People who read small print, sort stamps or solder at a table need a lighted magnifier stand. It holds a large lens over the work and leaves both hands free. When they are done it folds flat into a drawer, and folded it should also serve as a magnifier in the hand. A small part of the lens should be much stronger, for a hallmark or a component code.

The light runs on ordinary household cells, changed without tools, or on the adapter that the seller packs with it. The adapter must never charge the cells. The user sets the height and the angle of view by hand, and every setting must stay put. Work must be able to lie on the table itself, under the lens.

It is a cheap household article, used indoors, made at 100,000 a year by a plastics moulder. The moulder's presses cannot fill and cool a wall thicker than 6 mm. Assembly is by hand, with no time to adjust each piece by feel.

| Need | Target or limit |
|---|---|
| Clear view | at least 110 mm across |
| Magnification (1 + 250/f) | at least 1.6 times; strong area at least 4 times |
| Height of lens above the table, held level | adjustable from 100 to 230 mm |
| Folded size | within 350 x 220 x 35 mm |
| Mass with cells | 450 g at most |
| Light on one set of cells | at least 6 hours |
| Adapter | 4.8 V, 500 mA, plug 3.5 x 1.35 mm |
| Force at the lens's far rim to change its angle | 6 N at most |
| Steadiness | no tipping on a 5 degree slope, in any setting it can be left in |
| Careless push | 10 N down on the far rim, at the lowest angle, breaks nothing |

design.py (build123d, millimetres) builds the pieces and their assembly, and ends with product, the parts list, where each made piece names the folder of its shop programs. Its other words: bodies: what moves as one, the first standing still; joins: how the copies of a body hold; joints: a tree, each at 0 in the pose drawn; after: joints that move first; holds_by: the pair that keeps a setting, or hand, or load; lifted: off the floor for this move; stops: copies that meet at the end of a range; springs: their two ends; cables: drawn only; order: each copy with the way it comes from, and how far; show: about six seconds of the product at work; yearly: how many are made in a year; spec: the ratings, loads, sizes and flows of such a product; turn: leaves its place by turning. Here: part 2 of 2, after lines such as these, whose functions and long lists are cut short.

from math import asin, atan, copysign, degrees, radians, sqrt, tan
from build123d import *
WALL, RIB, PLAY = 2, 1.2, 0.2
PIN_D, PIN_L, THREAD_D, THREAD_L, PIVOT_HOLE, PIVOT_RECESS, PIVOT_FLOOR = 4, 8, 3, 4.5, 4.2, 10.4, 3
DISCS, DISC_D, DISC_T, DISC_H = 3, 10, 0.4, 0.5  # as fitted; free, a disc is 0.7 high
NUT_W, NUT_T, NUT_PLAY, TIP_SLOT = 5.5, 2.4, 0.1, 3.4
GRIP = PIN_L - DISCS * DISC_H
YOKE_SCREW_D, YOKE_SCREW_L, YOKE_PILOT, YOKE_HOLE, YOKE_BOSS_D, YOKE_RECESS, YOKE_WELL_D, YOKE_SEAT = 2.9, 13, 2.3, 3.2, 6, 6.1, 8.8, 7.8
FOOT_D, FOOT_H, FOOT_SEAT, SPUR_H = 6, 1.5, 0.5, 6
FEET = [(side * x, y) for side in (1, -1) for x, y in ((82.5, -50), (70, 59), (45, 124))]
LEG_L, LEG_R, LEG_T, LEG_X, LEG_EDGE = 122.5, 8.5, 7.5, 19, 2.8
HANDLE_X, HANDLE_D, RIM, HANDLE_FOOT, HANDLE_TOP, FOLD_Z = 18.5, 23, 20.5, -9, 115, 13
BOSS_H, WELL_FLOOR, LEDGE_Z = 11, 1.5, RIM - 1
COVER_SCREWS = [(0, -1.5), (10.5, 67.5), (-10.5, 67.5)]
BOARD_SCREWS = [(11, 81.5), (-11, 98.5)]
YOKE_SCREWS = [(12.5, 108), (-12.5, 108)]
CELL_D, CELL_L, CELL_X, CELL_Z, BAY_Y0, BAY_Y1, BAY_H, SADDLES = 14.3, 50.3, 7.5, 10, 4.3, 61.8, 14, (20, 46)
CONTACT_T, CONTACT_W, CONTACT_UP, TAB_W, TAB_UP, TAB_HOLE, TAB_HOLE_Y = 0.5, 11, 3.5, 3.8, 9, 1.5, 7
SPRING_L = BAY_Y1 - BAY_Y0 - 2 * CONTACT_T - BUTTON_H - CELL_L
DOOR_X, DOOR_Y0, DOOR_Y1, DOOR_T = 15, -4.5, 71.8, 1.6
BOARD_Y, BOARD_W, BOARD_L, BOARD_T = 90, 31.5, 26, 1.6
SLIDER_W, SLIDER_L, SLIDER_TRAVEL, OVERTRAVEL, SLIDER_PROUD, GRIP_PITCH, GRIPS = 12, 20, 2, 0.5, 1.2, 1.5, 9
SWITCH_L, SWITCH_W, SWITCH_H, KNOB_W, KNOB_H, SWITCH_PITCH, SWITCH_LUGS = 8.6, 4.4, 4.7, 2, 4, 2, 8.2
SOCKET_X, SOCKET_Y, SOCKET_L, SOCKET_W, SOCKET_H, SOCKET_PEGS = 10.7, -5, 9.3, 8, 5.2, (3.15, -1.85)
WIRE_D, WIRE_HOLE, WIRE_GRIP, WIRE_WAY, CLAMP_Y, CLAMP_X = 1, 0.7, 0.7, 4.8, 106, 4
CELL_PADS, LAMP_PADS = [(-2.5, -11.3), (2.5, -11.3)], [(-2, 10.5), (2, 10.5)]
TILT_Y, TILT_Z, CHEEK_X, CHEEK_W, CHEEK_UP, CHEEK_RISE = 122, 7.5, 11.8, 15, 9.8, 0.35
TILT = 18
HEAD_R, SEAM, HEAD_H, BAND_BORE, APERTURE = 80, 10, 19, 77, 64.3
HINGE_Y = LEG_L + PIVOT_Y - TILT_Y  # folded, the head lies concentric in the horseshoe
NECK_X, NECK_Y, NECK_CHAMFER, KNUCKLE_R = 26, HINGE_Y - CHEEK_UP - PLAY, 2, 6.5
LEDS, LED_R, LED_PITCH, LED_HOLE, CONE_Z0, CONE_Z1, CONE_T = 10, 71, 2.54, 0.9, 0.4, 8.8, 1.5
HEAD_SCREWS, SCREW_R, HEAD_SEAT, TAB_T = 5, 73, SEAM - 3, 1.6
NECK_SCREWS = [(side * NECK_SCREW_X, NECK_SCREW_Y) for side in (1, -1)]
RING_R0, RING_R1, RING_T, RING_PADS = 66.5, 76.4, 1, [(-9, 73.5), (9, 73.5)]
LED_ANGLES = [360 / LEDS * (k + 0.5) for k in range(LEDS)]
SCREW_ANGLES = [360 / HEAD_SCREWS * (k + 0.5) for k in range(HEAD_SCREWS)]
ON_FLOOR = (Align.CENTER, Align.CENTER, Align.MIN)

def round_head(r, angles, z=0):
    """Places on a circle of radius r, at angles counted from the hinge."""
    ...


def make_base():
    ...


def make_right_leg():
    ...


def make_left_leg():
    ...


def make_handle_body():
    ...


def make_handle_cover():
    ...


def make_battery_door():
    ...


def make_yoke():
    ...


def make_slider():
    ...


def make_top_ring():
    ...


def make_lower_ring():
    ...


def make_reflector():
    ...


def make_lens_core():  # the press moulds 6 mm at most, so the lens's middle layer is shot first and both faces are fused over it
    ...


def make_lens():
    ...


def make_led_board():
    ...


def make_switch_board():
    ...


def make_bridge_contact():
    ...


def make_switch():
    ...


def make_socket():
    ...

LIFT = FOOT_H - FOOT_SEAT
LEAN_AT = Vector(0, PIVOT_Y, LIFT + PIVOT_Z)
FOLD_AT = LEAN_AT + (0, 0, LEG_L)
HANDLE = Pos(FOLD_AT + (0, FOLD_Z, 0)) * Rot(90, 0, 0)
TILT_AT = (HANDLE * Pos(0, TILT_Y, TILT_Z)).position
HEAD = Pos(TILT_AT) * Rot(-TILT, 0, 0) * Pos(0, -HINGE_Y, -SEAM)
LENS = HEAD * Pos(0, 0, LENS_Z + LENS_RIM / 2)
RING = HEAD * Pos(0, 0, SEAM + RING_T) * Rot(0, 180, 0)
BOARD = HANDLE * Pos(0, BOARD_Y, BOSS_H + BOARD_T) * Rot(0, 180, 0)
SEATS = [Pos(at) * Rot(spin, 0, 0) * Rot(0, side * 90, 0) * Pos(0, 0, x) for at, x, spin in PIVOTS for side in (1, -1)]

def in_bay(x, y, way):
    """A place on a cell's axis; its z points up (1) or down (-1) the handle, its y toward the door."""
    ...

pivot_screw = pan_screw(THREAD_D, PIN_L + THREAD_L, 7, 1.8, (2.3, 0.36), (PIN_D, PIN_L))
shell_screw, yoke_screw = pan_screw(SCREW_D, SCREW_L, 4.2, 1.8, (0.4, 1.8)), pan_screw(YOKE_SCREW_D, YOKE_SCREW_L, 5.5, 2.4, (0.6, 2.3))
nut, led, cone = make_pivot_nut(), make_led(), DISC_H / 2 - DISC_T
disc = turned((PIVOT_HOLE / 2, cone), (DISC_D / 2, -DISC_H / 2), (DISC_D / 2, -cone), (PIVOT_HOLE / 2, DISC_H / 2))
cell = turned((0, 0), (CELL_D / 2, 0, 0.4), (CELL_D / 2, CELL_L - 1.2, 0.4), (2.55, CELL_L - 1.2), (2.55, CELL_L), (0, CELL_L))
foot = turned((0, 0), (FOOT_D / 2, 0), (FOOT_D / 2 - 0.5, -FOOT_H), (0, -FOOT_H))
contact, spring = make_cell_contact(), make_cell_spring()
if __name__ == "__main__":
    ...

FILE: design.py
    assembly = Compound(children=[
        Pos(0, 0, LIFT) * make_base(),  # Base-1
        *[Pos(x, y, FOOT_H) * foot for x, y in FEET],  # Foot
        Pos(LEAN_AT + (LEG_X, 0, 0)) * Plane.YZ.location * make_right_leg(),  # Right leg-1
        Pos(LEAN_AT - (LEG_X, 0, 0)) * Plane.YZ.location * make_left_leg(),  # Left leg-1
        HANDLE * make_handle_body(),  # Handle body-1
        HANDLE * make_handle_cover(),  # Handle cover-1
        HANDLE * make_battery_door(),  # Battery door-1
        HANDLE * make_yoke(),  # Yoke-1
        HANDLE * Pos(0, BOARD_Y + SLIDER_TRAVEL / 2) * make_slider(),  # Slider-1
        BOARD * make_switch_board(),  # Switch board-1
        BOARD * Pos(0, 0, BOARD_T) * make_switch(),  # Slide switch-1
        BOARD * Pos(0, SLIDER_TRAVEL / 2, BOARD_T + SWITCH_H - 1.5) * Box(KNOB_W, KNOB_W, KNOB_H + 1.5, align=ON_FLOOR),  # Switch knob-1
        BOARD * Pos(SOCKET_X, SOCKET_Y, BOARD_T) * make_socket(),  # DC socket-1
        *[in_bay(x, BAY_Y1, -1) * contact for x in (CELL_X, -CELL_X)],  # Cell contact
        in_bay(0, BAY_Y0, 1) * make_bridge_contact(),  # Bridge contact-1
        *[place * Pos(0, 0, CONTACT_T) * spring for place in (in_bay(CELL_X, BAY_Y0, 1), in_bay(-CELL_X, BAY_Y1, -1))],  # Cell spring
        *[place * Pos(0, 0, CONTACT_T + SPRING_L) * cell for place in (in_bay(CELL_X, BAY_Y0, 1), in_bay(-CELL_X, BAY_Y1, -1))],  # Cell
        *[HANDLE * Pos(x, y, BOSS_H + WELL_FLOOR) * shell_screw for x, y in COVER_SCREWS],  # Cover screw
        *[HANDLE * Pos(x, y, BOSS_H + BOARD_T) * shell_screw for x, y in BOARD_SCREWS],  # Board screw
        *[HANDLE * Pos(x, y, YOKE_SEAT) * Rot(180, 0, 0) * yoke_screw for x, y in YOKE_SCREWS],  # Yoke screw
        HEAD * make_top_ring(),  # Top ring-1
        HEAD * make_lower_ring(),  # Lower ring-1
        HEAD * make_reflector(),  # Reflector-1
        LENS * make_lens(),  # Lens-1
        LENS * make_lens_core(),  # Lens core-1
        RING * make_led_board(),  # LED board-1
        *[RING * place * led for place in round_head(LED_R, LED_ANGLES, RING_T)],  # LED
        *[HEAD * place * Rot(180, 0, 0) * shell_screw for place in round_head(SCREW_R, SCREW_ANGLES, HEAD_SEAT)],  # Head screw
        *[HEAD * Pos(x, y, HEAD_SEAT) * Rot(180, 0, 0) * shell_screw for x, y in NECK_SCREWS],  # Neck screw
        *[seat * Pos(0, 0, (k + 0.5) * DISC_H) * Rot(180 * k, 0, 0) * disc for seat in SEATS for k in range(DISCS)],  # Disc spring
        *[seat * Pos(0, 0, DISCS * DISC_H) * pivot_screw for seat in SEATS],  # Pivot screw
        *[seat * Pos(0, 0, -GRIP - NUT_T) * nut for seat in SEATS],  # Pivot nut
    ])

def made(name, material, finish):
    return {name: {"folder": name.lower().replace(" ", "_"), "material": material, "finish": finish}}


def at(place, *point):
    return list((place * Pos(*point)).position)


def copies(name, *numbers):
    return [f"{name}-{n}" for n in numbers]


def wire(side, *route):
    """A lead, red on the right and black on the left, through (body, point, direction)."""
    frames = {"handle": HANDLE, "head": HEAD}
    return {"d": WIRE_D, "finish": "red plastic" if side > 0 else "black plastic",
            "through": [[body, at(frames[body], side * x, y, z), at(Rot(frames[body].orientation), side * u, v, w)] for body, (x, y, z), (u, v, w) in route]}


def pivot_set(*numbers):
    """Each screw, and its springs from the head down."""
    return [c for n in numbers for c in (f"Pivot screw-{n}", *copies("Disc spring", *range(DISCS * n, DISCS * (n - 1), -1)))]


def pivot_steps(first):
    """The springs are stacked on their screws, which go in from the right and from the left and are tightened to 0.4 N m."""
    steps = []
    for n, side in ((first, 1), (first + 1, -1)):
        screw, *discs = pivot_set(n)
        steps += [{"group": f"pivot {n}", "steps": [{"put": [screw]}, *[{"put": [disc], "from": [-side, 0, 0], "travel": 15} for disc in discs]]},
                  {"put": [f"@pivot {n}"], "from": [side, 0, 0], "travel": 20}]
    return steps


BLACK, WHITE = "#161816 plastic", "#eeeef2 plastic"
ALL_LEDS, ALL_HEAD_SCREWS = copies("LED", *range(1, LEDS + 1)), copies("Head screw", *range(1, HEAD_SCREWS + 1)) + copies("Neck screw", 1, 2)
BELOW = list(Vector(at(HEAD, 0, 0, -1)) - HEAD.position)  # out of the head's underside
ALL_FEET = copies("Foot", *range(1, len(FEET) + 1))
FRONT, BACK = [0, -1, 0], [0, 1, 0]
FOLD_SHUT, TILT_DOWN, TILT_UP = 181.2, 1.5 - TILT, 90 - TILT

product = {
    "name": "Folding LED magnifier on a horseshoe base",
    "yearly": 100000,
    "pieces": {
        **made("Base", "ABS", BLACK), **made("Right leg", "ABS", BLACK), **made("Left leg", "ABS", BLACK),
        **made("Handle body", "ABS", WHITE), **made("Handle cover", "ABS", WHITE), **made("Battery door", "ABS", WHITE),
        **made("Yoke", "ABS", BLACK), **made("Slider", "ABS", BLACK),
        **made("Top ring", "ABS", WHITE), **made("Lower ring", "ABS", BLACK), **made("Reflector", "ABS", WHITE),
        **made("Lens", "acrylic", "clear"), **made("Lens core", "acrylic", "clear"),
        **made("LED board", "FR4", "white plastic"), **made("Switch board", "FR4", "green plastic"),
        **made("Cell contact", "steel DC01", "nickel"), **made("Bridge contact", "steel DC01", "nickel"), **made("Cell spring", "spring steel", "nickel"),
        "LED": {"bought": "LED 5", "finish": "clear"},
        "Slide switch": {"bought": "slide switch SPDT 12 V 0.3 A, 2 mm travel", "finish": "steel", "grams": 0.5},
        "Switch knob": {"bought": "slide switch SPDT 12 V 0.3 A, 2 mm travel", "finish": "black plastic", "grams": 0.1},
        "DC socket": {"bought": "DC socket 3.5 x 1.35 with break contact, 24 V 2 A", "finish": "black plastic", "grams": 0.7},
        "Cell": {"bought": "CELL AA"},
        "Foot": {"bought": "FOOT 6x1.5"},
        **{name: {"bought": "TAPPING 2.2x9.5"} for name in ("Cover screw", "Board screw", "Head screw", "Neck screw")},
        "Yoke screw": {"bought": "TAPPING 2.9x13"},
        "Pivot screw": {"bought": "shoulder screw DIN 923 M3, shoulder 4 x 8, with cross recess", "material": "steel", "finish": "blackened steel",
                        "threads": [{"male": True, "d": THREAD_D, "pitch": 0.5, "from": [0, 0, -PIN_L], "to": [0, 0, -PIN_L - THREAD_L]}]},
        "Disc spring": {"bought": "disc spring DIN 2093 10 x 4.2 x 0.4, 174 N at 0.5 high", "material": "spring steel", "finish": "blackened steel"},
        "Pivot nut": {"bought": "square nut M3, 5.5 x 2.4", "material": "steel", "finish": "blackened steel",
                      "threads": [{"male": False, "d": THREAD_D, "pitch": 0.5, "from": [0, 0, 0], "to": [0, 0, NUT_T]}]},
    },
    "bodies": {
        "base": ["Base-1"],
        "legs": ["Right leg-1", "Left leg-1", *pivot_set(1, 2), *copies("Pivot nut", 1, 2)],
        "handle": ["Handle body-1", "Handle cover-1", "Battery door-1", "Yoke-1", "Switch board-1", "Slide switch-1", "DC socket-1", "Bridge contact-1",
                   *[c for name in ("Cell contact", "Cell spring", "Cell", "Board screw", "Yoke screw") for c in copies(name, 1, 2)],
                   *copies("Cover screw", 1, 2, 3), *pivot_set(3, 4), *copies("Pivot nut", 3, 4)],
        "slider": ["Slider-1", "Switch knob-1"],
        "head": ["Top ring-1", "Lower ring-1", "Reflector-1", "Lens-1", "Lens core-1", "LED board-1", *ALL_LEDS, *ALL_HEAD_SCREWS, *pivot_set(5, 6), *copies("Pivot nut", 5, 6)],
    },
    "joins": [
        *[[foot, "Base-1", "glue"] for foot in ALL_FEET],
        *[[led, "LED board-1", "solder"] for led in ALL_LEDS],
        ["Slide switch-1", "Switch board-1", "solder"], ["DC socket-1", "Switch board-1", "solder"],
        ["Cell spring-1", "Bridge contact-1", "solder"], ["Cell spring-2", "Cell contact-2", "solder"],
        ["Lens-1", "Lens core-1", "overmould"], ["Battery door-1", "Handle cover-1", "snap"],
    ],
    "joints": [
        # The base makes its whole quarter turn in the hand, to fold. On the table the legs lean back by about half as much as the handle folds forward
        {"name": "lean", "type": "hinge", "on": "base", "moves": "legs", "at": list(LEAN_AT), "axis": [-1, 0, 0], "range": [0, 90], "holds_by": ["Right leg-1", "Base-1"], "lifted": True},
        {"name": "fold", "type": "hinge", "on": "legs", "moves": "handle", "at": list(FOLD_AT), "axis": [1, 0, 0], "range": [0, FOLD_SHUT],
         "after": {"tilt": TILT_UP, "lean": 90}, "holds_by": ["Handle body-1", "Right leg-1"]},
        {"name": "tilt", "type": "hinge", "on": "handle", "moves": "head", "at": list(TILT_AT), "axis": [-1, 0, 0], "range": [TILT_DOWN, TILT_UP], "holds_by": ["Top ring-1", "Yoke-1"]},
        {"name": "switch", "type": "slide", "on": "handle", "moves": "slider", "at": at(HANDLE, 0, BOARD_Y, WALL), "axis": [0, 0, 1], "range": [-SLIDER_TRAVEL, 0], "holds_by": ["Switch knob-1", "Slide switch-1"]},
    ],
    "stops": [
        {"joint": "lean", "at": 0, "between": ["Right leg-1", "Base-1"]}, {"joint": "lean", "at": 90, "between": ["Right leg-1", "Base-1"]},
        {"joint": "fold", "at": 0, "between": ["Handle body-1", "Right leg-1"]}, {"joint": "fold", "at": FOLD_SHUT, "between": ["Base-1", "Lower ring-1"]},
        {"joint": "tilt", "at": TILT_DOWN, "between": ["Lower ring-1", "Handle cover-1"]}, {"joint": "tilt", "at": TILT_UP, "between": ["Top ring-1", "Yoke-1"]},
        {"joint": "switch", "at": 0, "between": ["Switch knob-1", "Slide switch-1"]}, {"joint": "switch", "at": -SLIDER_TRAVEL, "between": ["Switch knob-1", "Slide switch-1"]},
    ],
    "springs": [{"copy": f"Cell spring-{n}", "from": ["handle", at(place, 0, 0, CONTACT_T)], "to": ["handle", at(place, 0, 0, CONTACT_T + SPRING_L)]}
                for n, place in ((1, in_bay(CELL_X, BAY_Y0, 1)), (2, in_bay(-CELL_X, BAY_Y1, -1)))],
    # The lamp leads (0.05 mm strands) are clamped by body and yoke and by the two rings; the 27 mm between bend round the pivot's axis
    "cables": [lead for side in (1, -1) for lead in (
        wire(side, ("handle", (CELL_X, BAY_Y1, CELL_Z + TAB_HOLE_Y), (1, 1, 0)), ("handle", (12, 63, 17.3), (1, 0.2, 0)), ("handle", (15.3, 67.5, 17), (0, 1, 0)),
             ("handle", (9, 77.5, 16.5), (-1, 0.5, 0)), ("handle", (CELL_PADS[1][0], BOARD_Y + CELL_PADS[1][1], BOSS_H + BOARD_T), (0, 0, -1))),
        wire(side, ("handle", (LAMP_PADS[1][0], BOARD_Y + LAMP_PADS[1][1], BOSS_H), (0, 0, -1)), ("handle", (1.3, 102.5, 9.3), (-0.3, 1, 0)),
             ("handle", (0.6, CLAMP_Y, BOSS_H - WIRE_GRIP / 2), (0, 1, 0)), ("handle", (0.8, HANDLE_TOP - 1, TILT_Z), (0, 1, -0.4)),
             ("head", (0.8, HINGE_Y + 1, SEAM - 1.5), (0, -0.7, 0.7)),
             *[("head", (1, y, SEAM + WIRE_GRIP / 2), (0, -1, 0)) for y in (NECK_Y, NECK_Y - WALL)],
             ("head", (1.5, BAND_BORE + 1, SEAM + 2.7), (0.3, -1, 0)), ("head", (6, 75, SEAM + 4), (1, -0.4, 0)), ("head", (*RING_PADS[1], SEAM + RING_T), (0, 0, -1))))],

    "order": [
        {"group": "lamp", "steps": [{"put": ["LED board-1"]}, {"put": ALL_LEDS, "from": BELOW, "travel": 10}]},
        {"group": "optic", "steps": [{"put": ["Lens core-1"]}, {"put": ["Lens-1"], "from": BELOW, "travel": 20}]},
        # The head is built face down and stays so, its nuts lying in their slots, until the yoke is on
        {"group": "head", "steps": [
            {"put": ["Top ring-1"]},
            *[{"put": put, "from": BELOW, "travel": 30} for put in (["@optic"], ["@lamp"], ["Lower ring-1"], ["Reflector-1"], ALL_HEAD_SCREWS, copies("Pivot nut", 5, 6))],
            {"put": ["Yoke-1"], "from": BACK, "travel": 30}, *pivot_steps(5)]},
        {"group": "circuit", "steps": [{"put": ["Switch board-1"]}, {"put": ["Slide switch-1", "Switch knob-1"], "from": BACK, "travel": 10}, {"put": ["DC socket-1"], "from": BACK, "travel": 10}]},
        {"group": "bridge", "steps": [{"put": ["Bridge contact-1"]}, {"put": ["Cell spring-1"], "from": [0, 0, 1], "travel": 10}]},
        {"group": "minus", "steps": [{"put": ["Cell contact-2"]}, {"put": ["Cell spring-2"], "from": [0, 0, -1], "travel": 10}]},
        {"group": "stand", "steps": [
            {"put": ["Handle body-1"]},
            {"put": copies("Pivot nut", 3, 4), "from": FRONT, "travel": 30},
            {"put": ["Right leg-1"], "from": [1, 0, 0], "travel": 20}, {"put": ["Left leg-1"], "from": [-1, 0, 0], "travel": 20}, *pivot_steps(3),
            # All four leads are soldered to the switch board on the bench, and go in with it
            *[{"put": put, "from": FRONT, "travel": 30} for put in (
                ["@bridge"], ["@minus"], ["Cell contact-1"], ["Slider-1"], ["@circuit"], copies("Board screw", 1, 2), ["@head"], ["Handle cover-1"], copies("Cover screw", 1, 2, 3))],
            {"put": copies("Yoke screw", 1, 2), "from": BACK, "travel": 30}]},
        {"put": ["Base-1"]},
        {"put": ALL_FEET, "from": [0, 0, -1], "travel": 10},
        {"put": ["@stand"], "from": [0, 0, 1], "travel": 30},
        {"put": ["Pivot nut-1"], "from": [-1, 0, 0], "travel": 8}, {"put": ["Pivot nut-2"], "from": [1, 0, 0], "travel": 8}, *pivot_steps(1),
        {"put": copies("Cell", 1, 2), "from": FRONT, "travel": 30},
        {"put": ["Battery door-1"], "turn": {"at": at(HANDLE, 0, DOOR_Y0, HANDLE_D), "axis": [1, 0, 0], "angle": 12}, "path": [[0, 0, 1.2], [0, -20, 0]]},
    ],
    "show": [
        {"move": {"switch": -SLIDER_TRAVEL}, "seconds": 0.2}, {"move": {"switch": 0}, "seconds": 0.3}, {"light": True, "seconds": 0.8},
        {"move": {"tilt": -15}, "seconds": 0.6},
        {"move": {"lean": 20, "fold": 50, "tilt": 15}, "seconds": 1.3},
        {"move": {"lean": 90, "fold": 180, "tilt": TILT_UP}, "seconds": 1.6},
        {"move": {"lean": 0, "fold": 0, "tilt": 0}, "seconds": 1.7},
    ],
    "spec": {"volts": 3, "watts": 0.55, "run_hours": 8, "grams": 400},
}
